**Background**

We lease service robots to hotels. At night one clerk often looks after both the desk and the deliveries, so guests wait for a parcel or a meal. We need an indoor delivery robot that takes goods from the front desk to the guest's door, rides the lift by radio and returns to its dock by itself. Hotel technicians look after it.

**Goals**

- Carry 10 kg in a locked bay that opens by itself for the guest and takes a box 200 mm wide, 250 mm deep and 280 mm high.
- Keep the bay's floor at least 450 mm up, and hold a spilled 0.3 l drink on level ground.
- Drive at 1.2 m/s, and run 8 hours on a charge.
- Turn round in a 750 mm passage, climb 10 degree ramps and cross bevelled 20 mm sills.
- Stop short of stairs, stop when the front touches something with 25 N, and stand on the ramp without power.
- Have a stop button that ends all driving and door motion.

**Constraints**

- 1,000 robots a year.
- At most 1,100 mm high and 55 kg empty.
- Indoor carpet, tile and stone.
- Knocks without lasting damage: 500 N on the front rim, 200 N on its lower edge, 100 N on the side from luggage or lift doors, 100 N on the screen.
- Our docks stay. They have two level sprung electrodes, 138 and 162 mm above the floor, the upper one positive, at 29.2 V. The robot's contacts must be dead off the dock.
- A technician changes the battery with the robot standing on its wheels.
- Build cost up to EUR 4,500 each, and one-off tooling up to EUR 150,000 in all.

# The design

**Turning in 750 mm, and keeping grip on a sill**

The passage settles the running gear. With the drive wheels at the back, say 180 mm behind the middle, a front rim 259 mm ahead of the middle swings at 439 mm, which needs a circle of 880 mm. So I put two driven wheels abreast of the middle, steer by their speed difference, and set two casters ahead and two behind. With a nearly round base the widest corners sweep about 550 mm.

Six wheels on a rigid plate don't work. With the front casters on a 20 mm sill the axle line rises 20 x 198 / 339 = 12 mm, and the tyres hang in the air. Each drive wheel therefore slides on two 12 mm posts, 16 mm down and 5 mm up. Two springs push it down, each of 1.85 N/mm and squeezed 20.5 mm, which makes 76 N a wheel. With about 4.4 kg of motor, wheel and carrier, each tyre presses with 119 N. The casters carry the rest, and any payload.

I size the drive at the limits: 55 kg and 10 kg of goods on 10 degrees need 65 x 9.81 x 0.174 = 111 N. On a 165 mm wheel that is 4.6 N m each. A bought hub servo motor gives 6 N m rated, needs no reducer, and has a 5 N m spring brake that holds without power. At 1.2 m/s it turns at 139 rpm. The grip needed is 111 / 238 = 0.47, which dry rubber gives and wet polished stone may not.

The tyre stands 42 mm outside the posts, so each carrier runs in ball bushings 57 mm long that resist the tilt. It is milled from aluminium, with both seats bored in one set-up so that the posts stay parallel. The chassis locates the front post; the carrier sets the rear one before it is tightened.

**What goes under the bay**

The heavy things go low. The 25.6 V, 20 Ah pack lies between the wheels on a 6 mm steel chassis, thick enough to tap M3 to M5 directly. The wheel driver and power board stand on a shelf above it, and the shelf also ties the heads of the guide posts together.

The laser scanner could sit on the head, but at nearly a metre up it would look over suitcases and chairs. I give it a slot from about 380 to 405 mm above the floor, open over 240 degrees. This cuts the body in two, so the torso stands on four 90 mm risers behind the scanner's field. Below the slot are five 248 mm pillars; above it are a floor with the computer, a second set of risers, the bay floor, and four aluminium profile posts up to the head plate. The bay's inside floor ends up about 545 mm above the ground.

The front is full of cameras, screen and harness, so the bay opens at the back. The robot turns round on the spot at the guest's door.

**A door that a hand may pull**

The door hinges on a pivot below and a steel shaft above. A worm gearmotor on the hinge line would be simplest, but its 40 mm box would reach x = 153 mm, and the frame's inside ends at 149. I set it 23 mm away and drive through 20 and 26 teeth. That gives 2.4 N m after losses, or 2.4 / 0.276 = 9 N at the door's edge, and a stroke of about 2 s. The worm can't be driven backward, so a tolerance ring in the gear slips at 6 N m, a pull of 22 N at the edge. A spring-thrown bolt locks the free side.

**Shells on a small tooling budget**

There are 16 different shells. Steel injection moulds for all of them would spend the tooling budget several times over, so they are vacuum-formed from ABS, with 3 mm walls, drafted sides and generous radii. One bumper shape serves front and back, and one wheel cover serves both sides. Forming gives no screw bosses, so I bond in 5 mm ribs, of ABS but for the front bumper's main one, laser-cut and mostly bevelled to the wall's slope; they take screws, or fork or clip on to screw heads.

The bay liner is the exception. Its surface is about 4.6 times its mouth, so a 3 mm sheet would thin to about 0.65 mm on average. It is injection-moulded, as are the small pods, windows and spring guides. Plates and brackets are laser-cut and bent, pillars and shafts are turned, and none of these needs a costly tool. Motors, casters, battery, computer, scanner, cameras and screen are bought.

**Stopping**

Braking takes 0.7 s from 1.2 m/s, or 0.42 m. The depth camera under the head's brow is tilted 33 degrees down and sees the floor from 0.53 m ahead of the casters. The difference is 0.11 m, or 90 ms for the computer. Full speed is therefore allowed only forward, on level floor that it has seen. Elsewhere the limit is 0.3 m/s and four infrared sensors watch the floor. The rear ones look 58 mm beyond the casters' contact, and braking takes 26 mm of that. Just after the robot starts to back, the rear casters haven't swung round yet and leave only 18 mm. After each change of direction the controller therefore lets it creep at 0.1 m/s, which needs 3 mm, until they have.

The front bumper floats on three posts. Two springs hold it out with 14 N, and an optical switch trips after 1.5 mm, at about 16 N. Its main rib is aluminium and takes a level knock to the posts; a second, low rib spreads a push on the lower edge.

The stop button cuts the door's drives at once and tells the wheel driver to brake. A timer then drops the relays of drives and brakes after 0.8 to 1.05 s. Cutting power immediately would give up the controlled stop.

**Leads, assembly, service**

One trunk joins power board and control board through grommets behind the scanner's field, and the head's leads rise in front of the liner. The stop button's lead has the slack to lift the head cover by 80 mm and unplug it. The hub leads hang in loops under the chassis for the wheel travel. Assembly goes upward from the chassis: running gear, shelf, pillars, deck, base shells, torso floor, bay, head plate, door, torso panels, head cover.

The battery follows, as a drawer through a rear hatch. Its tray is 251 mm wide and passes between pillars 254 mm apart. The charging port is unscrewed first. Its two strips meet the dock's electrodes, and diodes keep them dead elsewhere.

**Check against the brief**

- Payload, box and door: met. 10 kg in the middle stresses the liner's floor with 100 x 140 / 4 / 375 = 9 MPa; a motor opens the door and a bolt locks it. The bay is 246 mm wide and 290 deep, with 308 mm above the spill tray's rim; the open door leaves about 250 mm.
- Bay floor: met, about 545 mm. Spill: met, about 0.5 l on level ground.
- Speed: 1.2 m/s on seen, level floor only, and open until the computer is shown to react within 90 ms; a slower one needs a camera that sees further ahead. It is 0.3 m/s elsewhere, and the buyer must be asked whether that will do.
- Eight hours: to be tested with a new pack, 512 Wh / 60 W = 8.5 h; missed with an aged one, which at 80% of its capacity gives 6.8 h. Eight hours then take 60 x 8 / 0.8 / 25.6 = 23.4 Ah, so a 25 Ah pack must be found that fits the tray. The model still has the 20 Ah pack, and that holds up its release.
- Passage: met, 550 mm swept. Height: met, 990 mm, and 1,013 mm with the stop button on top. Mass: met as an estimate, 47 kg.
- Ramp and holding: motor and brake torque suffice; grip on wet stone, and at the ramp's foot where the wheel springs slacken, is to be tested. If the tyres slip, these springs must be stiffer. Carpet: to be tested; on the ramp the rated torque leaves 12 / 0.0825 - 111 = 34 N for rolling.
- Sills: 20 mm bevelled is to be tested. I expect a square edge to stop it above 10 mm.
- Stairs: to be tested, since the reaction time is short. Braking also needs a grip of 65 x 1.2 / 0.7 / 238 = 0.47; on wet stone that lacks it, the speed limit must come down. How far the casters take to swing round sets the length of the creep, and has to be measured before release.
- Touch stop: 16 N by the springs at the rim, where friction is to be tested. Missed higher up: nothing feels a table's edge against the torso, or a luggage trolley's deck against the base. Both need touch-sensitive strips on their fronts that stop the drive below 25 N. Their place among sonar, lights and cameras, their reach round the corners and the force that trips them have to be worked out. The model doesn't have these strips, and they hold up its release.
- Stop button: to be tested with the wheels raised. It stands on top of the head, in reach from every side, and adds 23 mm of height. At the back, under the door, it would be only 471 mm up, a long reach from the front.
- 500 N on the front rim: to be tested. With a main rib of ABS my estimates of first yield scatter from about 50 to 460 N, so it is 5 mm aluminium. Once the 5 mm of travel are used up, two posts hold it, and a knock midway between them bends it with 500 x 194 / 4 / 224 = 108 MPa, under half of yield. A post that takes the whole knock sees 500 x 35.5 / 266 = 67 MPa, and its M4 screw 500 x 35.5 / 7 = 2,500 N, under half of yield in class 8.8. Since my sums scatter so widely, the bumper must be pressed with 500 N before release.
- 200 N on the lower edge and 100 N on the side: to be tested.
- 100 N on the screen: to be tested on the bought screen's glass. The bridge under it sees 100 x 72 x 186 / 258 / 51 = 102 MPa at its cut-out, about half of yield.
- Dock contacts: met, at 138 and 162 mm, the upper one positive. Battery change: met.
- Lift ride and return to the dock: radio, scanner and computer are aboard; the software for both has to be written and tried in a hotel.
- Build cost and tooling: not costed, so both limits stay open until the parts and the moulds are priced.

The floor and bumper sensors signal while all is clear, each on its own input. If they signalled only danger, an unplugged sensor or a lead that breaks in use would read as clear; now it stops the robot.

Two weak spots remain. A sensor that sticks, or a lead that shorts, can still read as clear, so each is tripped by hand at final test and after service. In between, the fault would go unseen: at every start the controller must switch off the sensors' light alone, with their receivers still powered, and check that each input goes high. The model's sensors have no test lead for this yet, and need one before release. And the door motor's bridge overheats if a stall is held, so the controller cuts the motor once its encoder has stood still for 0.3 s.

design.py (build123d, millimetres) builds the pieces and their assembly, and ends with product, the parts list, where each made piece names the folder of its shop programs. Its other words: bodies: what moves as one, the first standing still; joins: how the copies of a body hold; joints: a tree, each at 0 in the pose drawn; after: joints that move first; stops: copies that meet at the end of a range; couples: gears, screws, belts and cables; rolls: how it runs on the floor; springs: their two ends; cables: drawn only; order: each copy with the way it comes from, and how far; show: about six seconds of the product at work; along: threaded on before the wire is fixed; carries: the load of its use; yearly: how many are made in a year; spec: the ratings, loads, sizes and flows of such a product; turn: leaves its place by turning; drives: what moves each axis; tools: tool points with their payload. Part 1 of 4:

FILE: design.py
"""Hotel delivery robot: two sprung hub motors, four casters, a locked bay with a powered rear door, thermoformed shells."""
import math
from functools import cache

from build123d import *


# ---------------------------------------------------------------- shells
WALL = 3                    # thermoformed ABS
GAP = 1                     # seam between two shells
TRIM = 0.07                 # a formed face or rim that something lies on stays so far back
BOND = 0.1                  # adhesive line
DRAFT = 3                   # walls of formed pans
RIB = 5                     # ribs that are bonded into the shells
PRONG, BARB = (17, 4), 0.5  # a rib's snap fork: length and width of a prong
# Level sections: height, half width, reach to the front, reach to the back, corner radius
BASE_ROWS = [(64, 236, 244, 244, 195), (80, 241, 251, 251, 199), (104, 244, 254, 254, 201), (140, 240, 251, 251, 202), (185, 226, 242, 242, 205),
             (230, 218, 234, 234, 208), (275, 224, 232, 232, 210), (315, 226, 232, 231, 211), (350, 225, 231, 228, 210), (368, 224, 226, 226, 208),
             (380, 223, 217, 225, 206), (394, 222, 204, 223, 203)]
SKIRT_ROWS = [(424, 219, 228, 220, 205), (442, 217, 222, 217, 198), (490, 208, 206, 209, 167), (540, 197, 193, 201, 131), (590, 186, 185, 195, 97),
              (640, 178, 181, 191, 72), (687, 175, 180, 190, 62)]
WAIST, WAIST_Z = SKIRT_ROWS[-1][1:], (SKIRT_ROWS[-1][0], 733)
CHEST_TOP = (985, 186, 185, 190, 57)
COLLAR_ROWS = [(371, 224, 232, 226, 208), (441, 218, 224, 218, 200)]
COLLAR_TOP = COLLAR_ROWS[1][0]
COLLAR_OPENING = (190, 196, 190, 172)
BASE_Z = (79, 380)
BASE_SEAM_Y = 36                            # cheeks to back shell
SLOT_TOP, SLOT_END_Y = 405, -20             # scanner slot
SEAM_X, REAR_SEAM_X = 149, 156              # upright seams of the torso
SEAM_SLANT = 1.2            # a side panel is trimmed in one plane through both of its seams
PANEL_HALF, PANEL_FOOT = 72, 122            # dark centre panel
LAP, INSERT_WALL = 4, 2                     # lenses and grilles reach this far behind a cheek
LIGHT_Z, LIGHT_X = (PANEL_FOOT, 276), (93, 110)         # base light: foot and head, outer edge at each
GRILLE_Z, GRILLE_X = (287, 362), (87, 133)
GRILLE_SLOTS = [(96, 296), (107, 299), (118, 312)]      # x, lower end
ARCH_HALF, ARCH_Z, ARCH_CORNERS = 145, (52, 270), (70, 115)        # wheel cover
COVER_X, COVER_FOOT, COVER_DOME, COVER_DOME_Z = (188, 252), 70, 700, 110
BUMPER_PLAN, BUMPER_Z, BUMPER_END_Y = (236, 259, 259, 190), (30, 76), -154
BAND_Z, BAND_H, BAND_T = 710, 22, 3         # chest light band
BAND_PLAN = (WAIST[0], WAIST[1] - TRIM, WAIST[2], WAIST[3] - 2.5)       # glued on its flats, clear of the corners
BAND_END_Y = 125
OVAL = (43, 20, 7)                          # half width, half height, depth
LIP_W, LIP_H, LIP_D = 116, 22, (3, 10)      # depth at its foot and at its head
LIP_SLIT = (-9.5, 4)                        # from the lip's middle
CAMERA, CAMERA_EYE, CAMERA_TILT = (76, 14, 14), (-182, 920), 33        # its 58 degrees take in the floor from 0.53 m ahead of the casters; a stop takes 0.42
CAMERA_NOTCH = (41, 909)                    # in the front panel, behind the lip: half width, foot
POD_Y, POD_Z, POD_W, POD_H, POD_D = -20, 876, 92, 118, 42
POD_WALL, POD_DRAFT, POD_DROP = 2.5, 8, 0.65            # the lit top falls so much for each millimetre outward
POD_NOTCH = (-46, -2, 31)                   # dark windows: lower end, upper end, depth
RIM_FRONT, RIM_SLOPE = (-186, 930), 3.8     # lower edge of the head cover: y and z at the front, degrees
CREST, TOP_SLOPE, TOP_HALF = (5, 990), -7, 132          # upper edge of the screen's slope; the top falls away behind it
LIP_Z = RIM_FRONT[1] - (GAP + LIP_H) / 2
HEAD_SKIRT = 8
DISH, GRID, GRID_HOLE = (60, 2.5), (5, 7), 2.5          # on the head's top: a round recess for the stop button (across, deep), and a square of vent holes (count, pitch)
DISH_AT, GRID_AT = (-45, 68), (45, 68)
SCREEN, SCREEN_WINDOW, SCREEN_AT = (165, 100, 8), (156, 86), 122        # 7 inch; its centre up the slope
FRAME_Y, FRAME_Z = (160, 228), (497, 975)   # door frame
STOP_PAD = (64, 40, 32)        # the stop button's pad: width, height, reach
POWER_AT_BACK, RELEASE_AT = (-20, 942), (20, 942)       # power button and brake release
HATCH_HALF, HATCH_Z, HATCH_CORNER = 146, (92, 305), 20  # battery hatch
LEDGE, HATCH_SCREWS_AT = (16, 13), (138, (125, 272))    # the ledge reaches so far behind the hatch and behind the shell
VENTS_X, VENTS_Z, VENT_D = (45, 57, 69, 81, 93), (460, 472, 484), 7

# ---------------------------------------------------------------- frame
CHASSIS_Z, CHASSIS_T, CHASSIS_WAIST, PLATE_T, SHEET_T = 88, 6, 166, 3, 2
CHASSIS_TOP = CHASSIS_Z + CHASSIS_T
CHASSIS_PLAN, DECK_PLAN, FLOOR_PLAN, HEAD_PLAN = (232, 242, 242, 190), (215, 221, 218, 200), (212, 218, 212, 194), (173, 177, 182, 54)
PILLAR_D, PILLAR_L, RISER_L, POST_W, POST_L = 16, 248, 90, 20, 449
DECK_Z = CHASSIS_TOP + PILLAR_L
DECK_TOP = DECK_Z + PLATE_T
FLOOR_Z = DECK_TOP + RISER_L
FLOOR_TOP = FLOOR_Z + PLATE_T
BAY_FLOOR_Z = FLOOR_TOP + RISER_L
BAY_FLOOR_TOP = BAY_FLOOR_Z + PLATE_T
HEAD_Z = FLOOR_TOP + POST_L
HEAD_TOP = HEAD_Z + PLATE_T
END_THREAD = 16                             # M6 in the ends of pillars, risers, posts and guide posts
CORE = {3: 2.5, 4: 3.3, 5: 4.2, 6: 5}       # tap drills
CLEAR = {3: 3.4, 4: 4.5, 5: 5.5, 6: 6.6}
CLINCH = {4: (5.4, 7.9)}                    # self-clinching nuts: hole, body
INSERT = (5, 4, 4)                          # heat-set insert: outside, thread, length
CABLE_HOLE, CAMERA_HOLE, CAMERA_WAY = 32, 20, (62, 918)        # grommets' holes; the depth camera's lead has a small one
SLOT_FLOOR_Z, SLOT_PLAN = 377, (216, 205, 205, 198)
SLOT_WALL = ((36, -124), 30, 192)           # inner end, degrees back from x, length: leaves the scanner 240 degrees
SPACER_D = 10

# ---------------------------------------------------------------- running gear
WHEEL_D, TYRE_W, TRACK, AXLE_D, AXLE_FLAT = 165, 46, 390, 16, 7
AXLE_Z = WHEEL_D / 2
CARRIER_X, CARRIER_T, CARRIER_HALF, CARRIER_LEG, CARRIER_Z = 153, 30, 60, 23, (114, 174)
CLAMP_Y, CAP_T, CLAMP_GAP = 15, 8, 0.5
GUIDE_Y, GUIDE_D, GUIDE_L, GUIDE_SPIGOT = 45, 12, 150, (9, 5)
BUSH_D, BUSH_L = 21, 57     # LM12LUU ball bushing
SPRING_WASHER, POST_WASHER = (24, 13, 2.5), (17, 6.4, 3)        # ISO 7089 M12 and DIN 7349 M6
# The droop keeps the tyres down at the foot of a 10 degree ramp and on a 20 mm sill. Pushed sideways, the body leans on to the upper stop ring, and then stands on the tyres' track
TRAVEL = (-16, 5)
STOP_RING = (17, GUIDE_D - 0.4, CARRIER_Z[0] + TRAVEL[0] - CHASSIS_TOP)
SPRING = {"wire": 2, "outer": 22, "active_coils": 11, "free_length": 85}        # the tyres carry half of the empty robot; stiff enough to set it back on its front casters on a ramp
SHELF_Z = CHASSIS_TOP + GUIDE_L
SHELF_TOP = SHELF_Z + PLATE_T
SPRING_Z = (CARRIER_Z[1] + SPRING_WASHER[2], SHELF_Z - 3)
CASTER_AT = [(120, -161), (98, 178)]        # as far out as they can swivel behind bumper and skirt; the rear pair stands further back, under the load's side
CASTER_D, CASTER_TRAIL = 63, 20
CASTER_W, CASTER_HOLES, CASTER_PLATE, CASTER_ROOM = 56, 21, 2, 97       # the last: what a caster sweeps at the height of the bumper's rib
BUMPER_RIB_Z, BUMPER_BOW_Z, BUMPER_TRAVEL, BUMPER_PIN = 50, 36, 5, 7
BUMPER_SEAT_Y, BUMPER_SPRING_X, BUMPER_FLOAT, BUMPER_YAW = (-196, -174), 22, 2, 0.7
FORK_X, FORK_Z, FORK_SCREW, TONGUE_L = 46, BUMPER_RIB_Z + 22, 10, 9     # a switch trips after 1.5; a hit on a corner moves the nearer tongue 3.1
BUMPER_SPRING = {"wire": 0.8, "outer": 10, "active_coils": 7, "free_length": 31}
BATTERY, TRAY_T, PAD_SET, STRAP_W = (244.4, 122.4, 140), 1.5, 2, 70
STRAP_TOP = CHASSIS_TOP + TRAY_T + BATTERY[2] + PAD_SET
KEEPER_AT, KEEPER_PIN = (0, -99), 7

# ---------------------------------------------------------------- bay and door
BAY, BAY_Z, BAY_Y, BAY_DRAFT = (246, 322), 708, (-88, 196, 224.5), 1        # at the deep end; deep end, step, rim
MOUTH, MOUTH_CORNER = (290, 346), 9
RUNNER_X = 70
DOOR, DOOR_Y, DOOR_CORNER, DOOR_OPEN = (286, 340), (202, 220), 5, 95        # open, the door leaves a way 250 wide
HINGE = (133, 210)
JAMB = (141, 217)           # beside the door, liner and frame end at this y: the gap at the hinge stays under 4 through the whole swing
BUFFER, BUFFER_AT = (7, DOOR_Y[0] - BAY_Y[1]), (-136, 120)
BLOCK, BLOCK_CORNER, BLOCK_SCREWS = (40, 12, 40), 5, (-12, -26)
BLOCK_Z, STRIKE_Z, STRIKE_MOUTH, SKIN_HOLE = (549, 827), 833, 10, (14, HINGE[1] - 1)       # the last opens into the skin's rim: across, y
BOLT_X, BOLT_D, BOLT_STROKE, BOLT_BITE, BOLT_TIP = -94, 7, 15, 9, (3.5, 4)      # its cone finds the strike from 3.2 off centre
MAGNET, MAGNET_Z = (12, 5), 867
SHAFT_D, SHAFT_FLAT, HEX_PLAY = 8, 3.5, 0.03
DOOR_JOURNAL, DOOR_SEAT, SHAFT_Z = 10, 14, (847, 869, HEAD_TOP + 24.5)      # the door shaft's foot, the end of its hexagon, its head
MODULE, GEAR_TEETH, PINION_TEETH, BACKLASH = 1, 26, 20, 0.08
GEAR_HUB, GEAR_FACE, GEAR_Z = (17, 9), 8, HEAD_TOP + 2
CLUTCH = (12, 14)           # tolerance ring between the door gear and its shaft: spigot, bore
GEAR_CENTRES, DRIVE_TURN = MODULE * (GEAR_TEETH + PINION_TEETH) / 2, -60
DOOR_DRIVE = Pos(*HINGE) * Rot(0, 0, DRIVE_TURN) * Pos(0, -GEAR_CENTRES)        # on the pinion's axis, y toward the hinge
MOTOR_PLATE_Z = HEAD_TOP + 22
PIVOT_D, PIVOT_FLANGE, PIVOT_SCREW = 11, (26, 3), 9
FLANGE_HALF, FRAME_SCREW_X = 62, 45

# ---------------------------------------------------------------- electrics
BOARD_T, STANDOFF_L = 1.6, 10
POWER_BOARD, POWER_AT = (100, 160), (60, 0)
CONTROL_BOARD, CONTROL_AT = (140, 80), (0, -135)
BOARD_MARGIN, BOARD_CORNER = 5, 2
POWER_PLUGS = {"battery": (28, 66.4), "drive": (-30, 66.4), "charge": (-20, 56), "button": (38, 20), "computer": (38, -13), "scanner": (38, -30), "trunk": (-16, -52),
               "battery bus": (-40, 12), "driver bus": (-40, -14), "brakes": (-42, -32), "right light": (-35, -72), "right floor": (-22, -72), "bumper": (-8, -72), "sonar": (5, -72),
               "left floor": (20, -72), "left light": (33, -72), "frame": (38, -52)}
CONTROL_PLUGS = {"trunk": (-32, 31), "host": (15, 31), "stop": (32, 31), "lamp": (50, 31), "motor": (62, 15), "bolt": (62, -4), "door switch": (62, -18), "screen": (-62, 14), "radio": (-62, -3),
                 "right pod": (-48, -31), "right band": (-32, -31), "right pod light": (-18, -31), "left pod light": (18, -31), "left band": (32, -31), "left pod": (48, -31)}
FUSE_AT = (28, 47)
LED_PLUG = (30, -2.2)                       # the mouths at both ends of an LED board's back
SOCKETS, SOCKET_PITCH, SOCKET_Z = ("supply", "right speaker", "scanner", "radio", "chest camera", "depth camera", "screen", "host", "left speaker"), 13, 20
LED_BOARD, LED_SLOT, LED_X, LED_HOLE = (64, 16), (58, 10), (-25, -15, -5, 5, 15, 25), 8
CAMERA_LENSES = (-30, -8, 14, 30)
CHEST_LED_X, SIDE_LED_Y, BASE_LED, BAY_LED_Y, POD_LED_V = 80, (-80, 4, 88), ((88, 160), (88, 235)), 60, 28
POD_SENSOR_V = -22
DRIVER_AT, COMPUTER_AT, SCANNER_AT, RADIO_AT = (-60, 0), (0, 55), (0, -160), (124, 10)
BATTERY_SOCKET, DRIVER_TERMINAL, AXLE_GLAND = (80, 105), (42, 31), (132.5, 72)
SPEAKER_AT, SPEAKER_TURN = (104, -168), 28
SENSOR_WALL_Y, SONAR_Z, SONAR_X = -196, 255, (-42, 0, 42)
CHARGE_BLOCK, CHARGE_Y, CHARGE_Z, STRIP, STRIP_Z, STRIP_SCREW_X = (110, 25, 50), 229, 150, (90, 14, 3), 12, 28
CHARGE_HALF, SLEEVE_D = 57, 6
BRIDGE_HALF, BRIDGE_Y = 88, (-138, 120)
PAD_T, HEAD_STANDOFF = 3, (7.1, 4, SHEET_T + SCREEN[2] + PAD_SET)       # foam; the standoffs set the squeeze of the screen's gasket
SCREEN_BACK = WALL + PAD_SET + SCREEN[2]

FRONT = Plane.XZ
SIDE = Plane.YZ
BACK = Plane((0, 0, 0), x_dir=(-1, 0, 0), z_dir=(0, 1, 0))
RIM = Plane((0, *RIM_FRONT)).rotated((RIM_SLOPE, 0, 0))
TOP = Plane((0, *CREST)).rotated((TOP_SLOPE, 0, 0))
CHEST_LEAN = math.degrees(math.atan2(CHEST_TOP[1] - WAIST[0], CHEST_TOP[0] - WAIST_Z[1]))
BROW_LEAN = math.degrees(math.atan2(CHEST_TOP[2] - WAIST[1], CHEST_TOP[0] - WAIST_Z[1]))
FAR = 600


def tan(degrees):
    return math.tan(math.radians(degrees))


def plan(half, front, back, corner, less=0):
    """A rounded outline seen from above."""
    with BuildSketch() as s:
        with Locations((0, (back - front) / 2)):
            RectangleRounded(2 * (half - less), front + back - 2 * less, corner - less)
    return s.sketch


def rect(u0, u1, v0, v1, corner=0):
    with BuildSketch() as s:
        with Locations(((u0 + u1) / 2, (v0 + v1) / 2)):
            if corner:
                RectangleRounded(abs(u1 - u0), abs(v1 - v0), corner)
            else:
                Rectangle(abs(u1 - u0), abs(v1 - v0))
    return s.sketch


def outline(*corners):
    """A polygon; a corner with a third number is rounded to that radius."""
    turning = sum(a[0] * b[1] - b[0] * a[1] for a, b in zip(corners, corners[1:] + corners[:1]))
    with BuildSketch() as s:
        with BuildLine():
            Polyline(*[c[:2] for c in corners[::1 if turning > 0 else -1]], close=True)
        make_face()
        for u, v, radius in [c for c in corners if len(c) > 2]:
            fillet(s.vertices().sort_by_distance((u, v, 0))[0], radius)
    return s.sketch


def discs(places, d):
    with BuildSketch() as s:
        with Locations(*places):
            Circle(d / 2)
    return s.sketch


def slots(places, length, width, angle=0):
    with BuildSketch() as s:
        with Locations(*places):
            SlotOverall(length, width, rotation=angle)
    return s.sketch


def both(*places):
    """The places and their mirror images across the centre line."""
    return [(side * u, v) for u, v in places for side in (1, -1)]


def four(u, v, centre=(0, 0)):
    return [(centre[0] + a * u, centre[1] + b * v) for b in (-1, 1) for a in (1, -1)]


def zone(x=(-FAR, FAR), y=(-FAR, FAR), z=(-FAR, 2 * FAR)):
    return Solid.make_box(x[1] - x[0], y[1] - y[0], z[1] - z[0], Plane((x[0], y[0], z[0])))


def prism(sketch, plane=Plane.XY, start=0, end=FAR):
    with BuildPart() as p:
        with BuildSketch(plane.offset(start)):
            add(sketch)
        extrude(amount=end - start, dir=plane.z_dir)
    return p.part


def mirrored(part):
    with BuildPart() as p:
        add(part)
        mirror(about=Plane.YZ, mode=Mode.REPLACE)
    return p.part


def inset_row(row, slopes, inset):
    """The section that lies `inset` under the skin, square to its slope."""
    z, half, front, back, corner = row
    side, fore, aft = (inset * math.hypot(1, s) for s in slopes[:3])
    diagonal = (slopes[0] + (slopes[1] + slopes[2]) / 2 - 2 * slopes[3]) / math.sqrt(2) + slopes[3]
    rounding = ((side + (fore + aft) / 2) / math.sqrt(2) - inset * math.hypot(1, diagonal)) / (math.sqrt(2) - 1)
    return z, half - side, front - fore, back - aft, corner - rounding


def even_rows(rows, count, inset):
    """Sections at even steps, on curves through the rows that never overshoot them."""
    rates = [[(q - p) / (b[0] - a[0]) for p, q in zip(a[1:], b[1:])] for a, b in zip(rows, rows[1:])]
    ends = [rates[0], *([2 * p * q / (p + q) if p * q > 0 else 0 for p, q in zip(a, b)] for a, b in zip(rates, rates[1:])), rates[-1]]
    out = []
    for i in range(count):
        z = rows[0][0] + (rows[-1][0] - rows[0][0]) * i / (count - 1)
        k = max(j for j in range(len(rows) - 1) if rows[j][0] <= z)
        h = rows[k + 1][0] - rows[k][0]
        t = (z - rows[k][0]) / h
        spans = list(zip(rows[k][1:], rows[k + 1][1:], ends[k], ends[k + 1]))
        sizes = [(1 + 2 * t) * (1 - t) ** 2 * a + t * (1 - t) ** 2 * h * p + t * t * (3 - 2 * t) * b + t * t * (t - 1) * h * q for a, b, p, q in spans]
        slopes = [6 * t * (1 - t) * (b - a) / h + (1 - t) * (1 - 3 * t) * p + t * (3 * t - 2) * q for a, b, p, q in spans]
        out.append(inset_row((z, *sizes), slopes, inset))
    return out


def lofted(rows):
    with BuildPart() as p:
        for z, *sizes in rows:
            with BuildSketch(Plane.XY.offset(z)):
                add(plan(*sizes))
        loft(ruled=len(rows) == 2)
    return p.part


@cache
def base_body(inset=0):
    return lofted(even_rows(BASE_ROWS, 23, inset))


@cache
def torso_body(inset=0):
    """A flared skirt, a straight waist under the light band, and a chest that widens to the head."""
    waist = [(z, *(size - inset for size in WAIST)) for z in WAIST_Z]
    with BuildPart() as p:
        add(lofted(even_rows(SKIRT_ROWS, 12, inset)[:-1] + waist[:1]))
        add(lofted(waist))
        add(lofted([waist[1], (CHEST_TOP[0], *(size - inset for size in CHEST_TOP[1:]))]))
    return p.part


@cache
def collar_body(inset=0):
    with BuildPart() as p:
        add(lofted([(z - inset, *(size - inset for size in sizes)) for z, *sizes in COLLAR_ROWS]))
        fillet(p.edges().group_by(Axis.Z)[-1], 3 if inset else 5.4)
    return p.part


def arch(less=0):
    """The wheel cover seen from the side."""
    half, low, high = ARCH_HALF - less, (ARCH_Z[0] + less, ARCH_CORNERS[0] - less), (ARCH_Z[1] - less, ARCH_CORNERS[1] - less)
    return outline((-half, *low), (half, *low), (half, *high), (-half, *high))


@cache
def cover_body(inset=0):
    """A drafted arch under a shallow dome."""
    start, end = COVER_X[0] - 10, COVER_X[1] + 5
    with BuildPart() as p:
        with BuildSketch(SIDE.offset(start)):
            add(arch(inset - 10 * tan(DRAFT)))
        extrude(amount=end - start, taper=DRAFT)
        with Locations((COVER_X[1] - COVER_DOME, 0, COVER_DOME_Z)):
            Sphere(COVER_DOME - inset, rotation=(0, 0, 180), mode=Mode.INTERSECT)
        fillet(p.faces().filter_by(GeomType.SPHERE).edges(), 9 - inset)
    return p.part


@cache
def bumper_body(inset=0):
    """A band with a rounded upper and lower edge."""
    with BuildPart() as p:
        with BuildSketch(Plane.XY.offset(BUMPER_Z[0] - 9 + inset)):
            add(plan(*BUMPER_PLAN, less=inset))
        extrude(amount=BUMPER_Z[1] - BUMPER_Z[0] + 18 - 2 * inset)
        fillet(p.edges().filter_by(Axis.Z, reverse=True), 22 - inset)
    return p.part


def pan(plane, width, height, depth, corner, edge, draft, inset):
    """A drafted box from 10 behind the plane to `depth` before it; width and height hold at the plane."""
    more = 10 * tan(draft) - inset
    with BuildPart() as p:
        with BuildSketch(plane.offset(-10)):
            RectangleRounded(width + 2 * more, height + 2 * more, corner + more)
        extrude(amount=depth + 10 - inset, taper=draft)
        fillet(p.faces().sort_by(Axis(plane.origin, plane.z_dir))[-1].edges(), edge - inset)
    return p.part


@cache
def frame_body(inset=0):
    at = Plane((0, FRAME_Y[0], sum(FRAME_Z) / 2), x_dir=BACK.x_dir, z_dir=BACK.z_dir)
    return pan(at, 2 * REAR_SEAM_X - GAP, FRAME_Z[1] - FRAME_Z[0], FRAME_Y[1] - FRAME_Y[0], 13, 7, DRAFT, inset)


@cache
def head_body(inset=0):
    """In the rim's own frame: a skirt, four facets that rise from it, and a top that falls to the back."""
    half, front, back, corner = CHEST_TOP[1:]
    rim = (half, 0, front + back + 4, corner)
    top = Plane(RIM.location.inverse() * TOP.location)
    rise, height = top.origin.Z - HEAD_SKIRT, top.origin.Z + 3
    run = (height - HEAD_SKIRT) / rise
    with BuildPart() as p:
        with BuildSketch(Plane.XY.offset(-10)):
            add(plan(*rim, less=-1))
        with BuildSketch(Plane.XY.offset(HEAD_SKIRT)):
            add(plan(*rim))
        with BuildSketch(Plane.XY.offset(height)):
            add(plan(half - (half - TOP_HALF) * run, -top.origin.Y * run, rim[2] - 45, 30))
        loft(ruled=True)
        split(bisect_by=top, keep=Keep.BOTTOM)
        fillet(p.faces().sort_by_distance(top.origin + top.y_dir * 60)[0].edges(), 8)
        fillet([e for e in p.edges() if all(abs(v.Z - HEAD_SKIRT) < 0.01 for v in e.vertices())], 4)
        if inset:
            offset(amount=-inset)
        with Locations(top.location * Pos(*DISH_AT, -DISH[1] - inset)):
            floor = DISH[0] / 2 - DISH[1] + inset * tan(22.5)
            Cone(floor, floor + 2 * DISH[1], 2 * DISH[1], align=(Align.CENTER, Align.CENTER, Align.MIN), mode=Mode.SUBTRACT)
    return p.part


def pod_outline(half, low, high, corner):
    """Round below, square above."""
    with BuildSketch() as s:
        with BuildLine():
            Polyline((half, low + half), (half, high), (-half, high), (-half, low + half))
            ThreePointArc((-half, low + half), (0, low), (half, low + half))
        make_face()
        fillet(s.vertices().group_by(Axis.Y)[-1], corner)
    return s.sketch


@cache
def pod_body(inset=0):
    """Stands on z = 0: drafted sides, and a sloping top that carries the light."""
    side, depth = inset / math.cos(math.radians(POD_DRAFT)), POD_D - inset
    with BuildPart() as p:
        for z in (0, depth):
            less = side + z * tan(POD_DRAFT)
            with BuildSketch(Plane.XY.offset(z)):
                add(pod_outline(POD_W / 2 - less, less - POD_H / 2, POD_H / 2 - z * POD_DROP - inset * math.hypot(1, POD_DROP), 12 - inset))
        loft(ruled=True)
        fillet(p.edges().group_by(Axis.Z)[-1], 6 - inset)
    return p.part


def pod_seat(side):
    """On the outside of a side panel: z outward, y up."""
    x = WAIST[0] + (POD_Z - WAIST_Z[1]) * tan(CHEST_LEAN)
    return Location(Plane((side * x, POD_Y, POD_Z), x_dir=(0, side, 0), z_dir=(side, 0, -tan(CHEST_LEAN))))


def brow_seat(z):
    """On the outside of the front panel's upper part: z outward, y up."""
    return Location(Plane((0, -WAIST[1] - (z - WAIST_Z[1]) * tan(BROW_LEAN), z), x_dir=(1, 0, 0), z_dir=(0, -1, -tan(BROW_LEAN))))


def stop_seat():
    """On the floor of the recess in the head's top: z outward."""
    return TOP.location * Pos(*DISH_AT, -DISH[1])


def hatch_seat(x, z):
    """On the outside of the base's back: z outward."""
    point, out = base_body().find_intersection_points(Axis((x, FAR, z), (0, -1, 0)))[0]
    return Location(Plane(point, z_dir=out))


def camera_seat():
    """The depth camera's back: z along its view, y up."""
    eye = Plane((0, *CAMERA_EYE), x_dir=(1, 0, 0), z_dir=(0, -1, -tan(CAMERA_TILT)))
    return eye.offset(-CAMERA[2]).location


def slope_plane():
    """The screen's facet of the head cover: its origin at the front edge, y up the slope."""
    foot = RIM.from_local_coords((0, 0, HEAD_SKIRT))
    return Plane(foot, x_dir=(1, 0, 0), z_dir=Vector(1, 0, 0).cross(TOP.origin - foot))


def strip(points, thickness, radius):
    """The section of a bent sheet, from the corners of its middle line."""
    path = [Vector(*p) for p in points]
    ways = [(b - a).normalized() for a, b in zip(path, path[1:])]
    sides = []
    for side in (1, -1):
        corners = []
        for k, point in enumerate(path):
            before, after = ways[max(k - 1, 0)], ways[min(k, len(ways) - 1)]
            mitre = (before + after) / (1 + before.dot(after))
            at = (point.X - side * mitre.Y * thickness / 2, point.Y + side * mitre.X * thickness / 2)
            inside = before.cross(after).Z * side > 0
            corners.append(at if k in (0, len(path) - 1) else (*at, radius if inside else radius + thickness))
        sides.append(corners)
    return outline(*sides[0], *sides[1][::-1])


def around(centre, radius, *degrees):
    """Places on the left front corner's arc, by their angle from straight ahead."""
    return [(round(centre[0] + radius * math.sin(math.radians(a))), round(-centre[1] - radius * math.cos(math.radians(a)))) for a in degrees]


def aft(places):
    return [(x, -y) for x, y in places]


def on_drive(places):
    """Places about the door's pinion, as they lie in the robot."""
    return [tuple((DOOR_DRIVE * Pos(*place)).position)[:2] for place in places]


# ---------------------------------------------------------------- where screws and parts stand
PILLARS = four(135, 95) + [(0, -120)]       # the battery slides out between the rear pair
LOWER_RISERS = both((150, -38), (140, 120))
UPPER_RISERS = both((110, -65), (110, 125))
POSTS = both((148, -80), (148, 100))
GUIDES = four(CARRIER_X, GUIDE_Y)
CASTERS = both(*CASTER_AT)
CASTER_SCREWS = [place for caster in CASTERS for place in four(CASTER_HOLES, CASTER_HOLES, caster)]
STRAP_SCREWS = four(25, 78)
BUMPER_POSTS = [(0, -208)] + both((187, -158))
BUMPER_BRACKET_SCREWS = both((40, -152))
SENSOR_WALL_SCREWS = both((48, -178))
CHARGE_SCREWS = both((40, 210))
GROUND_SCREW = (115, -122)
CLIFFS, CLIFF_SCREW, CLIFF_VIEW = both((78, -212), (60, 216)), 11, 22       # the last: from a floor sensor to the rib's middle lug
CHEEK_LOW, CHEEK_HIGH, CHEEK_PIN = around((42, 52), 181, 22, 44), (203, 10), (155, -139)
BACK_LOW, BACK_PINS = aft(both(*around((42, 52), 181, 12, 44))), both((198, 60))
CHEEK_WAY = (0.6, -1)       # the left cheek comes off this way
PANEL_LOW, PANEL_HIGH = both((35, -233)), both((35, -200))
COVER_SCREWS = [(154, -107), (154, 107)]
SLOT_SPACERS = both((150, -95), (62, -170))
FRONT_PINS, REAR_SCREWS = both(*around((18, 24), 184, 26)), aft(both(*around((18, 18), 184, 26)))
SIDE_PINS = around((18, 24), 184, 66) + aft(around((18, 18), 184, 72))
FRONT_HIGH, SIDE_HIGH = both((110, -169)), [(166, -110), (166, 70)]
DRIVER_SCREWS, COMPUTER_SCREWS, SCANNER_SCREWS = (30, 70), (50, 40), (23, 23)
SPEAKER_SCREWS = both(*[(SPEAKER_AT[0] + s * math.cos(math.radians(SPEAKER_TURN)), SPEAKER_AT[1] + s * math.sin(math.radians(SPEAKER_TURN))) for s in (-15, 15)])
RADIO_EAR = 44
RADIO_SCREWS = [(RADIO_AT[0], RADIO_AT[1] + s) for s in (-RADIO_EAR, RADIO_EAR)]
SCANNER_FIXING = both((41, SCANNER_AT[1]))
MOTOR_SCREWS = both((14, 11), (14, -29))
MOTOR_FEET = [(27, 5), (27, -30), (-27, -30)]
MOTOR_SPACERS, (PINION,) = on_drive(MOTOR_FEET), on_drive([(0, 0)])
BOLT_SCREWS = [(BOLT_X + s, HINGE[1]) for s in (-17, 17)]
PIVOT_SCREWS = [(HINGE[0] + s, HINGE[1]) for s in (-PIVOT_SCREW, PIVOT_SCREW)]
BRIDGE_SCREWS = both((72, BRIDGE_Y[0] - 11), (72, BRIDGE_Y[1] + 11))
HEAD_SCREWS, BROW_SCREWS = both((70, 103)), both((60, 61))       # on the head's top, and under the screen on its slope
SCREEN_SCREWS = four(70, 38, (0, SCREEN_AT))
CAMERA_SCREWS, CAMERA_FIXING = both((20, 0)), both((16, HEAD_TOP + 12))
LINER_SCREWS = both((80, 572))
FRAME_SCREW_Z = (BAY_FLOOR_Z - 12, HEAD_TOP + 14)
SONAR_SCREWS = both((21, SONAR_Z))
FORKS = both((FORK_X, FORK_Z))
FORK_SCREWS = [(x + s, z) for x, z in FORKS for s in (-FORK_SCREW, FORK_SCREW)]
HATCH_SCREWS = [hatch_seat(x, z) for x, z in both(*[(HATCH_SCREWS_AT[0], z) for z in HATCH_SCREWS_AT[1]])]
BLOCK_FIXING = both((48, CHARGE_Z))
STRIP_SCREWS = four(STRIP_SCREW_X, STRIP_Z, (0, CHARGE_Z))
DOOR_BLOCKS = [(HINGE[0], BLOCK_Z[1], 1), (HINGE[0], BLOCK_Z[0], 1), (BOLT_X, STRIKE_Z, -1)]       # bore's x, foot, way round
DOOR_SCREWS = [(x + way * u, z + BLOCK[2] / 2) for x, z, way in DOOR_BLOCKS for u in BLOCK_SCREWS]
CHASSIS_WAYS, TRUNK_WAY, HEAD_WAY = both((90, -103)) + [(45, -112)], (0, -60), (0, -112)


def board_holes(size, centre=(0, 0)):
    """At the corners, and in the middle of the long sides."""
    u, v = size[0] / 2 - BOARD_MARGIN, size[1] / 2 - BOARD_MARGIN
    return four(u, v, centre) + [(centre[0] + side * u * (u < v), centre[1] + side * v * (u > v)) for side in (1, -1)]


# ---------------------------------------------------------------- base shells
def cheek_opening():
    """The notch for a light beside the centre panel."""
    low, high = LIGHT_Z
    return outline((0, low), (LIGHT_X[0], low, 6), (LIGHT_X[1], high, 5), (0, high))


def grille_window():
    (x0, x1), (z0, z1) = GRILLE_X, GRILLE_Z
    return outline((x0, z0, 5), (x1 - 12, z0, 18), (x1, z0 + 42, 50), (x1, z1, 12), (x0, z1, 5))


def grille_slots():
    with BuildSketch() as s:
        for x, low in GRILLE_SLOTS:
            high = GRILLE_Z[1] - 9
            add(slots([(x, (low + high) / 2)], high - low, 5, 90))
    return s.sketch


def charge_window():
    return rect(-CHARGE_BLOCK[0] / 2 - 2, CHARGE_BLOCK[0] / 2 + 2, CHARGE_Z - CHARGE_BLOCK[2] / 2 - 2, CHARGE_Z + CHARGE_BLOCK[2] / 2 + 2, 4.5)


def drilled(holes):
    """A sketch of holes, each given by its place and diameter."""
    with BuildSketch() as s:
        for u, v, d in holes:
            add(discs([(u, v)], d))
    return s.sketch


SONAR_HOLES = [(x, SONAR_Z, 17) for x in SONAR_X]


@cache
def make_left_cheek():
    with BuildPart() as p:
        add(base_body())
        add(zone((PANEL_HALF, FAR), (-FAR, BASE_SEAM_Y - GAP / 2), BASE_Z), mode=Mode.INTERSECT)
        add(base_body(WALL), mode=Mode.SUBTRACT)
        with BuildSketch(FRONT.offset(100)):
            add(cheek_opening())
            add(grille_window())
        extrude(amount=200, dir=FRONT.z_dir, mode=Mode.SUBTRACT)
        with BuildSketch(SIDE.offset(150)):
            add(arch(-GAP / 2))
        extrude(amount=150, dir=SIDE.z_dir, mode=Mode.SUBTRACT)
    return p.part


def make_right_cheek():
    return mirrored(make_left_cheek())


def make_chin():
    """The white strip under the centre panel."""
    with BuildPart() as p:
        add(base_body())
        add(zone((GAP / 2 - PANEL_HALF, PANEL_HALF - GAP / 2), (-FAR, 0), (BASE_Z[0], PANEL_FOOT)), mode=Mode.INTERSECT)       # parted from the cheeks
        add(base_body(WALL), mode=Mode.SUBTRACT)
    return p.part


def hatch_outline(less=0):
    return rect(less - HATCH_HALF, HATCH_HALF - less, HATCH_Z[0] + less, HATCH_Z[1] - less, HATCH_CORNER - less)


def make_base_back():
    with BuildPart() as p:
        add(base_body())
        add(zone(y=(BASE_SEAM_Y + GAP / 2, FAR), z=BASE_Z), mode=Mode.INTERSECT)
        add(base_body(WALL), mode=Mode.SUBTRACT)
        add(prism(arch(-GAP / 2), SIDE, -FAR, FAR), mode=Mode.SUBTRACT)
        add(prism(hatch_outline(), BACK), mode=Mode.SUBTRACT)
    return p.part


def make_battery_hatch():
    """Opens the way to the battery, its plugs and the fuses."""
    with BuildPart() as p:
        add(base_body())
        add(prism(hatch_outline(GAP), BACK), mode=Mode.INTERSECT)
        add(base_body(WALL), mode=Mode.SUBTRACT)
        add(prism(charge_window(), BACK), mode=Mode.SUBTRACT)
        with Locations(*HATCH_SCREWS):
            Hole(CLEAR[4] / 2, 2 * WALL)
    return p.part


def hatch_way():
    """What the ledge leaves open."""
    return rect(LEDGE[0] - HATCH_HALF, HATCH_HALF - LEDGE[0], 0, HATCH_Z[1] - LEDGE[0] / 2, 8)


def make_hatch_ledge():
    """A U that is bonded behind the opening, with four threaded inserts."""
    reach = HATCH_HALF + LEDGE[1]
    with BuildPart() as p:
        add(base_body(WALL + TRIM))
        add(zone((-reach, reach), (0, FAR), (HATCH_Z[0], HATCH_Z[1] + LEDGE[1])), mode=Mode.INTERSECT)
        add(base_body(WALL + TRIM + RIB), mode=Mode.SUBTRACT)
        add(prism(hatch_way(), BACK), mode=Mode.SUBTRACT)
        with Locations(*HATCH_SCREWS):
            Hole(INSERT[0] / 2, 2 * (WALL + RIB))
    return p.part


def make_centre_panel():
    with BuildPart() as p:
        add(base_body(WALL + BOND))
        add(zone((GAP / 2 - PANEL_HALF, PANEL_HALF - GAP / 2), (-FAR, 0), (BASE_Z[0] + 2, BASE_Z[1])), mode=Mode.INTERSECT)
        add(base_body(2 * WALL + BOND), mode=Mode.SUBTRACT)
        add(prism(drilled(SONAR_HOLES), FRONT), mode=Mode.SUBTRACT)
    return p.part


def insert(x, z):
    """A thin piece that lies against the inside of a cheek, and laps a window."""
    with BuildPart() as p:
        add(base_body(WALL + BOND))
        add(zone((x[0] - LAP, x[1] + LAP), (-FAR, 0), (z[0] - LAP, z[1] + LAP)), mode=Mode.INTERSECT)
        add(base_body(WALL + BOND + INSERT_WALL), mode=Mode.SUBTRACT)
    return p.part


@cache
def make_left_base_lens():
    return insert((PANEL_HALF + LAP, LIGHT_X[1]), LIGHT_Z)


def make_right_base_lens():
    return mirrored(make_left_base_lens())


@cache
def make_left_grille():
    with BuildPart() as p:
        add(insert(GRILLE_X, GRILLE_Z))
        add(prism(grille_slots(), FRONT), mode=Mode.SUBTRACT)
    return p.part


def make_right_grille():
    return mirrored(make_left_grille())


def make_wheel_cover():
    with BuildPart() as p:
        add(cover_body())
        add(zone(x=(COVER_X[0], FAR), z=(COVER_FOOT, FAR)), mode=Mode.INTERSECT)
        add(cover_body(WALL), mode=Mode.SUBTRACT)
    return p.part


def make_bumper():
    """The front one floats; a second copy is the fixed skirt at the back."""
    with BuildPart() as p:
        add(bumper_body())
        add(zone(y=(-FAR, BUMPER_END_Y), z=BUMPER_Z), mode=Mode.INTERSECT)
        add(bumper_body(WALL), mode=Mode.SUBTRACT)
    return p.part


# ---------------------------------------------------------------- torso shells
def make_collar():
    with BuildPart() as p:
        add(collar_body())
        add(zone(z=(BASE_Z[1] + GAP, COLLAR_TOP - TRIM)), mode=Mode.INTERSECT)
        add(collar_body(WALL), mode=Mode.SUBTRACT)
        add(zone(y=(-FAR, SLOT_END_Y), z=(0, SLOT_TOP)), mode=Mode.SUBTRACT)
        with BuildSketch(Plane.XY.offset(COLLAR_TOP)):
            add(plan(*COLLAR_OPENING))
            add(discs(FRONT_PINS + both(*SIDE_PINS) + REAR_SCREWS, CLEAR[4]))
        extrude(amount=-WALL, mode=Mode.SUBTRACT)
    return p.part


# For the band's LEDs and the chest camera
FRONT_HOLES = [(side * CHEST_LED_X + x, BAND_Z, LED_HOLE) for side in (1, -1) for x in LED_X] + [(0, BAND_Z, 15)]


def camera_notch():
    return rect(-CAMERA_NOTCH[0], CAMERA_NOTCH[0], CAMERA_NOTCH[1], RIM_FRONT[1] + 15, 4.5)


def make_front_panel():
    with BuildPart() as p:
        add(torso_body())
        add(zone((-SEAM_X + GAP / 2, SEAM_X - GAP / 2), (-FAR, 0), (COLLAR_TOP + GAP, RIM_FRONT[1] - GAP / 2)), mode=Mode.INTERSECT)
        add(torso_body(WALL), mode=Mode.SUBTRACT)
        add(prism(drilled(FRONT_HOLES), FRONT), mode=Mode.SUBTRACT)
        add(prism(camera_notch(), FRONT), mode=Mode.SUBTRACT)
    return p.part


def side_windows():
    """Slots for the band's and the pod's LED boards, and a hole for the pod sensor's lead."""
    with BuildSketch() as s:
        add(slots([(y, BAND_Z) for y in SIDE_LED_Y] + [(POD_Y, POD_Z + POD_LED_V)], *LED_SLOT))
        add(discs([(POD_Y, POD_Z - 2)], 10))
    return s.sketch


def above_rim():
    """What the head cover takes of a side panel."""
    low = [(y, RIM_FRONT[1] - GAP / 2 + (y - RIM_FRONT[0]) * tan(RIM_SLOPE)) for y in (-220, 220)]
    return outline(*low, (220, 1000), (-220, 1000))


@cache
def make_left_panel():
    with BuildPart() as p:
        add(torso_body())
        add(zone(x=(0, FAR), z=(COLLAR_TOP + GAP, CHEST_TOP[0] - 10)), mode=Mode.INTERSECT)
        split(bisect_by=Plane(((SEAM_X + REAR_SEAM_X + GAP) / 2, 0, 0), z_dir=(1, -tan(SEAM_SLANT), 0)))
        add(torso_body(WALL), mode=Mode.SUBTRACT)
        add(prism(above_rim(), SIDE), mode=Mode.SUBTRACT)
        add(prism(side_windows(), SIDE), mode=Mode.SUBTRACT)
    return p.part


def make_right_panel():
    return mirrored(make_left_panel())


# The computer's vents
REAR_HOLES = [(side * x, z, VENT_D) for side in (1, -1) for x in VENTS_X for z in VENTS_Z]


def make_rear_panel():
    with BuildPart() as p:
        add(torso_body())
        add(zone((-REAR_SEAM_X + GAP / 2, REAR_SEAM_X - GAP / 2), (0, FAR), (COLLAR_TOP + GAP, FRAME_Z[0] - GAP / 2)), mode=Mode.INTERSECT)
        add(torso_body(WALL), mode=Mode.SUBTRACT)
        add(prism(drilled(REAR_HOLES), BACK), mode=Mode.SUBTRACT)
    return p.part


def frame_windows():
    """The 16 mm holes of power button and brake release."""
    return discs([POWER_AT_BACK, RELEASE_AT], 16.2)


DOORWAY = (BAY_Z - DOOR[1] / 2 - 2, BAY_Z + DOOR[1] / 2 + 2)


def frame_screws():
    return both(*[(FRAME_SCREW_X, z) for z in FRAME_SCREW_Z])


def make_door_frame():
    with BuildPart() as p:
        add(frame_body())
        add(zone(y=(FRAME_Y[0], FRAME_Y[1] - TRIM)), mode=Mode.INTERSECT)
        add(frame_body(WALL), mode=Mode.SUBTRACT)
        add(zone(y=(JAMB[1], FAR), z=DOORWAY), mode=Mode.SUBTRACT)
        add(prism(frame_windows(), BACK), mode=Mode.SUBTRACT)
        add(prism(discs(frame_screws(), CLEAR[4]), BACK), mode=Mode.SUBTRACT)
    return p.part


def head_windows():
    """In the rim's frame: the screen's window, and the notch that the door frame stands in."""
    with BuildSketch() as s:
        with Locations((0, RIM.to_local_coords(slope_plane().from_local_coords((0, SCREEN_AT, 0))).Y)):
            RectangleRounded(*SCREEN_WINDOW, 4.5)
        add(rect(-REAR_SEAM_X - GAP / 2, REAR_SEAM_X + GAP / 2, FRAME_Y[0] - RIM_FRONT[0] + 0.8, 420, 4.5))
    return s.sketch


def head_screws():
    return [TOP.location * Pos(*place) for place in HEAD_SCREWS] + [slope_plane().location * Pos(*place) for place in BROW_SCREWS]


def grid_holes():
    count, pitch = GRID
    return [TOP.location * Pos(*GRID_AT) * place for place in GridLocations(pitch, pitch, count, count).local_locations]


def make_head_cover():
    with BuildPart() as p:
        add(head_body())
        add(zone(z=(0, FAR)), mode=Mode.INTERSECT)
        add(head_body(WALL), mode=Mode.SUBTRACT)
        add(prism(head_windows(), start=-1), mode=Mode.SUBTRACT)
        with Locations(*[RIM.location.inverse() * place for place in head_screws()]):
            CounterSinkHole(CLEAR[4] / 2, 4.48, 6, 90)       # for ISO 10642 M4
        with Locations(*[RIM.location.inverse() * place for place in grid_holes()]):
            Hole(GRID_HOLE / 2, 2 * WALL)
        with Locations(RIM.location.inverse() * stop_seat()):
            Hole(11.2, 2 * WALL)        # for the 22 mm stop button
    return p.part


# ---------------------------------------------------------------- pods, lenses and windows
@cache
def pod_blank():
    """The pod's outside, with the flange that is bonded to the side panel."""
    with BuildPart() as p:
        with BuildSketch():
            add(pod_outline(POD_W / 2 + 5, -POD_H / 2 - 5, POD_H / 2 + 3, 15))
        extrude(amount=2, taper=3)
        add(pod_body())
    return p.part


def pod_slope():
    """The middle of the pod's sloping top."""
    return Plane((0, (POD_H - POD_D * POD_DROP) / 2, POD_D / 2), x_dir=(1, 0, 0), z_dir=(0, 1, POD_DROP))


def make_pod():
    low, high, top = POD_NOTCH
    with BuildPart() as p:
        add(pod_blank())
        add(pod_body(POD_WALL), mode=Mode.SUBTRACT)
        notches = prism(outline((low - 2, -1), (high + 2, -1), (high, top, 5), (low, top, 5)), SIDE, -FAR, FAR)
        add(notches.intersect(pod_body()), mode=Mode.SUBTRACT)
        with BuildSketch(Plane.XY.offset(POD_D / 2 - 17)):
            with Locations((0, pod_slope().origin.Y)):
                RectangleRounded(46, 15, 4)
        extrude(amount=32, taper=2, mode=Mode.SUBTRACT)
    return p.part


@cache
def pod_window_blank():
    _, high, top = POD_NOTCH
    with BuildPart() as p:
        add(pod_body(POD_WALL + BOND))
        add(prism(outline((-FAR, 0), (high + 6, 0), (high + 4, top + 3), (-FAR, top + 3)), SIDE, -FAR, FAR), mode=Mode.INTERSECT)
    return p.part


def make_pod_window():
    """A dark band behind the pod's two notches."""
    with BuildPart() as p:
        add(pod_window_blank())
        add(pod_body(POD_WALL + BOND + 1.8), mode=Mode.SUBTRACT)
    return p.part


def make_pod_lens():
    with BuildPart() as p:
        with BuildSketch():
            RectangleRounded(58, 36, 5)
        extrude(amount=BAND_T)
    return p.part


@cache
def oval_body(inset=0):
    half, high, depth = OVAL
    with BuildPart() as p:
        for z in (0, depth - inset):
            with BuildSketch(Plane.XY.offset(z)):
                Ellipse(half - 1.1 * inset - 0.4 * z, high - 1.1 * inset - 0.4 * z)
        loft()
        fillet(p.edges().sort_by(Axis.Z)[-1], 3 - inset)
    return p.part


def make_oval_window():
    with BuildPart() as p:
        add(oval_body())
        add(oval_body(2), mode=Mode.SUBTRACT)
        Cone(7.4, 7.1, OVAL[2], align=(Align.CENTER, Align.CENTER, Align.MIN), mode=Mode.SUBTRACT)
    return p.part


@cache
def lip_body(inset=0):
    """A wedge whose face looks down."""
    half, high = LIP_W / 2 - inset, LIP_H / 2 - inset
    face = Plane((0, 0, sum(LIP_D) / 2), x_dir=(1, 0, 0), z_dir=(0, LIP_D[0] - LIP_D[1], LIP_H)).offset(-inset)
    with BuildPart() as p:
        with BuildSketch():
            add(outline((-half + 5, -high, 7 - inset), (half - 5, -high, 7 - inset), (half, high, 5 - inset), (-half, high, 5 - inset)))
        extrude(amount=LIP_D[1] + 2, taper=5)
        split(bisect_by=face, keep=Keep.BOTTOM)
        fillet(p.faces().filter_by(face).edges(), 2.5 - inset)
    return p.part


def make_camera_lip():
    """A dark hood under the head's front edge; the depth camera looks down through its slit."""
    with BuildPart() as p:
        add(lip_body())
        add(lip_body(2), mode=Mode.SUBTRACT)
        with BuildSketch():
            add(rect(-CAMERA_NOTCH[0], CAMERA_NOTCH[0], *LIP_SLIT, 3))
        extrude(amount=LIP_D[1], taper=2, mode=Mode.SUBTRACT)
    return p.part


def band(x, y):
    """A length of the light band, on the left half of the waist."""
    with BuildPart() as p:
        with BuildSketch():
            add(plan(*BAND_PLAN, less=-BOND - BAND_T))
            add(plan(*BAND_PLAN, less=-BOND), mode=Mode.SUBTRACT)
            add(outline(*zip(x, y)), mode=Mode.INTERSECT)
        extrude(amount=BAND_H / 2, both=True)
    return p.part


def band_joint(shift):
    """The corner's centre, and a place far out on the radius through the seam."""
    half, front, _, corner = BAND_PLAN
    angle = math.asin((SEAM_X + shift - half + corner) / corner)
    return (half - corner, corner - front), (half - corner + 200 * math.sin(angle), corner - front - 200 * math.cos(angle))

def make_front_lens():
    (x0, y0), (x1, y1) = band_joint(-GAP / 2)
    return band((OVAL[0] + 0.5, x0, x1, OVAL[0] + 0.5), (y0, y0, y1, y1))


def make_side_lens():
    (x0, y0), (x1, y1) = band_joint(GAP / 2)
    return band((x0, x1, x1, x0), (y0, y1, BAND_END_Y, BAND_END_Y))


# ---------------------------------------------------------------- ribs: bonded into the shells, they take the screws
# A jig holds the rib by its holes and the shell by its trimmed edge, while a methacrylate adhesive sets. Where the wall slopes, the rib's edge is bevelled to it.
@cache
def room_plan(body, inset, z):
    """A shell's inner outline at a height."""
    face = body(inset).intersect(Face.make_rect(FAR, FAR, Plane.XY.offset(z))).faces()[0]
    box = face.bounding_box()
    return box.max.X, -box.min.Y, box.max.Y, math.sqrt((box.size.X * box.size.Y - face.area) / (4 - math.pi))


PIN_HEAD, BAR_HEAD = 7, 10      # the heads of M4 and M6 socket screws
PIN_HOLE = PIN_HEAD + 0.4


def snap_fork(pin, degrees, head):
    """What is cut away round a tongue and two barbed prongs, which clip on a screw's head; it is drawn off toward `degrees`."""
    r, (length, width), slit, play = head / 2, PRONG, 1.5, 0.2
    tip, side = -math.sqrt(r ** 2 - (r - BARB) ** 2) - 0.3, r + play
    half = [(r + play / 2, side - slit), (length, side - slit), (length, side), (tip + 1.4, side), (tip, r - BARB), (tip - 5, r + 1), (-30, r + 1)]
    with BuildSketch() as s:
        with Locations(Location(pin, degrees)):
            add(outline(*half, *aft(half)[::-1]))
            for way in (1, -1):
                add(rect(-30, length, way * (side + width), way * (side + width + slit)))
    return s.sketch


def rib(body, z, width, part, holes=(), d=CLEAR[4], inset=WALL, pins=(), way=(0, 1), snaps=False, bevel=True):
    """At each of the pins it has a fork, which lets the shell be drawn off along `way`."""
    low, high = (room_plan(body, inset, level) for level in (z, z + RIB))
    least, degrees = min(low, high, key=lambda sizes: plan(*sizes).area), math.degrees(math.atan2(way[1], way[0]))
    with BuildPart() as p:
        with BuildSketch(Plane.XY.offset(z)):
            add(plan(*least, less=-RIB if bevel else BOND))
            add(plan(*least, less=width), mode=Mode.SUBTRACT)
            add(rect(*part), mode=Mode.INTERSECT)
            if holes:
                add(discs(holes, d), mode=Mode.SUBTRACT)
            for pin in pins:
                middle = Vector(pin) - Vector(way).normalized() * 15
                add(snap_fork(pin, degrees, PIN_HEAD) if snaps else slots([middle], 30 + PIN_HOLE, PIN_HOLE, degrees), mode=Mode.SUBTRACT)
        extrude(amount=RIB, dir=(0, 0, 1))
        if bevel:
            add(lofted([(level, *(size - BOND for size in sizes)) for level, sizes in ((z, low), (z + RIB, high))]), mode=Mode.INTERSECT)
    return p.part


FOOT_RIB_W, FOOT_RIB_END = 22, 167      # clear of the casters' plates and the bumper's posts


@cache
def make_left_cheek_rib():
    return rib(base_body, CHASSIS_Z - RIB, FOOT_RIB_W, (84, FAR, -FAR, -FOOT_RIB_END), CHEEK_LOW)


def make_right_cheek_rib():
    return mirrored(make_left_cheek_rib())


def make_cheek_top_rib():
    return rib(base_body, DECK_TOP, 34, (138, FAR, -FAR, 25), [CHEEK_HIGH], pins=[CHEEK_PIN], way=CHEEK_WAY, bevel=False)


def make_back_foot_rib():
    return rib(base_body, CHASSIS_Z - RIB, FOOT_RIB_W, (-FAR, FAR, FOOT_RIB_END, FAR), BACK_LOW)


def make_back_top_rib():
    return rib(base_body, DECK_TOP, 34, (-FAR, FAR, 48, FAR), pins=BACK_PINS)


def make_panel_foot_rib():
    return rib(base_body, CHASSIS_Z - RIB, FOOT_RIB_W, (2 - PANEL_HALF, PANEL_HALF - 2, -FAR, 0), PANEL_LOW, inset=2 * WALL + BOND)


def make_panel_top_rib():
    """Clips on, so that the centre panel comes off with the two screws at its foot."""
    return rib(base_body, DECK_TOP, 31, (2 - PANEL_HALF, PANEL_HALF - 2, -FAR, 0), inset=2 * WALL + BOND, pins=PANEL_HIGH, way=(0, -1), snaps=True)


def make_front_foot_rib():
    return rib(torso_body, COLLAR_TOP, 22, (-135, 135, -FAR, 0), FRONT_PINS, PIN_HOLE)


def make_front_top_rib():
    return rib(torso_body, HEAD_TOP, 19, (-135, 135, -FAR, 0), FRONT_HIGH, bevel=False)


@cache
def make_left_foot_rib():
    return rib(torso_body, COLLAR_TOP, 22, (100, FAR, -122, 118), SIDE_PINS, PIN_HOLE)


def make_right_foot_rib():
    return mirrored(make_left_foot_rib())


def make_side_top_rib():
    return rib(torso_body, HEAD_TOP, 21, (100, FAR, -125, 120), SIDE_HIGH, bevel=False)


def make_rear_rib():
    return rib(torso_body, COLLAR_TOP, 22, (-135, 135, 0, FAR), REAR_SCREWS)


def dome_radius(z):
    """Of the wheel cover's inside, less the adhesive, about the dome's upright axis."""
    return math.sqrt((COVER_DOME - WALL) ** 2 - (COVER_DOME_Z - z) ** 2) - BOND


def make_cover_top_rib():
    """Lies on the shelf, and clips on the heads of the guide posts' screws: a knock on the cover goes into the frame."""
    with BuildPart() as p:
        with BuildSketch(Plane.XY.offset(SHELF_TOP)):
            add(rect(CARRIER_X - 8, COVER_X[1], -GUIDE_Y - 17, GUIDE_Y + 17))
            for y in (-GUIDE_Y, GUIDE_Y):
                add(snap_fork((CARRIER_X, y), 0, BAR_HEAD), mode=Mode.SUBTRACT)
        extrude(amount=RIB)
        with Locations((COVER_X[1] - COVER_DOME, 0, SHELF_TOP + RIB / 2)):
            Cone(dome_radius(SHELF_TOP), dome_radius(SHELF_TOP + RIB), RIB, rotation=(0, 0, 180), mode=Mode.INTERSECT)
    return p.part


def make_cover_rib():
    """A U round the wheel."""
    z = CHASSIS_Z - RIB
    with BuildPart() as p:
        with BuildSketch(Plane.XY.offset(z)):
            add(rect(142, FAR, -117, 117, 6))
            with Locations((COVER_X[1] - COVER_DOME, 0)):
                Circle(dome_radius(z), mode=Mode.INTERSECT)
            add(rect(100, (TRACK + TYRE_W) / 2 + 6, -WHEEL_D / 2 - 10, WHEEL_D / 2 + 10, 10), mode=Mode.SUBTRACT)
            add(discs(COVER_SCREWS, CLEAR[4]), mode=Mode.SUBTRACT)
        extrude(amount=RIB)
    return p.part


def bumper_rib_outline(casters, cliff):
    """A bow with a lug at each of the three posts, hollowed where the casters swivel."""
    half = cliff[0] - CLIFF_VIEW
    with BuildSketch() as s:
        add(plan(*BUMPER_PLAN))
        add(plan(*BUMPER_PLAN, less=WALL + 21), mode=Mode.SUBTRACT)
        lug = [(half, BUMPER_SEAT_Y[0]), (half, BUMPER_SEAT_Y[0] - 20), (half + 50, -250)]        # flared, and clear of the floor sensors' view
        add(outline(*lug, *[(-x, y) for x, y in lug[::-1]]))
        for x, y in BUMPER_POSTS[1:]:
            add(rect(x - math.copysign(12, x), math.copysign(250, x), y - 26, y + 20, 8))
        add(slots([(x, y - BUMPER_TRAVEL / 2) for x, y in casters], CASTER_ROOM + BUMPER_TRAVEL, CASTER_ROOM, 90), mode=Mode.SUBTRACT)
        add(plan(*BUMPER_PLAN, less=WALL + BOND), mode=Mode.INTERSECT)
        add(rect(-FAR, FAR, -FAR, BUMPER_POSTS[1][1] + 10), mode=Mode.INTERSECT)
    return s.sketch


def make_bumper_rib():
    """Of aluminium, to take a 500 N knock to the posts. Only the middle post guides it; the outer slots are wide, so that a hit on one side turns it about the far post. Two tongues carry the springs, two break the switches' light."""
    middle, *outer = [(x, y - BUMPER_TRAVEL / 2) for x, y in BUMPER_POSTS]
    length = BUMPER_PIN + BUMPER_TRAVEL + 0.1
    with BuildPart() as p:
        with BuildSketch(Plane.XY.offset(BUMPER_RIB_Z)):
            add(bumper_rib_outline(CASTERS[:2], CLIFFS[0]))
            for side in (1, -1):
                add(rect(side * BUMPER_SPRING_X - RIB / 2, side * BUMPER_SPRING_X + RIB / 2, BUMPER_SEAT_Y[0] - 1, BUMPER_SEAT_Y[1] + 6))
                add(rect(side * FORK_X - 4, side * FORK_X + 4, BUMPER_SEAT_Y[0] - 1, BUMPER_SEAT_Y[0] + TONGUE_L))
            add(slots([middle], length, BUMPER_PIN + 0.4, 90), mode=Mode.SUBTRACT)
            with Locations(*outer):
                RectangleRounded(BUMPER_PIN + BUMPER_FLOAT, length, BUMPER_PIN / 2, mode=Mode.SUBTRACT)
            add(discs(PANEL_LOW, 10), mode=Mode.SUBTRACT)       # for the key that frees the centre panel
        extrude(amount=RIB)
    return p.part


def make_bumper_bow():
    """Spreads a knock on the lower edge."""
    return rib(bumper_body, BUMPER_BOW_Z, 10, (-FAR, FAR, -FAR, BUMPER_END_Y - 2))


def make_skirt_rib():
    with BuildPart() as p:
        with BuildSketch(Plane.XY.offset(BUMPER_RIB_Z)):
            add(bumper_rib_outline(aft(CASTERS[2:]), CLIFFS[2]))
            add(discs(BUMPER_POSTS, BUMPER_PIN + 0.3), mode=Mode.SUBTRACT)
        extrude(amount=RIB)
    return p.part


# ================================================================ the inside
UP = (Align.CENTER, Align.CENTER, Align.MIN)
DOWN = (Align.CENTER, Align.CENTER, Align.MAX)
NUT_HOLE = CLINCH[4][0]


def at(point, out, across=None):
    """A place whose z points out of the work."""
    return Location(Plane(point, x_dir=across, z_dir=out))
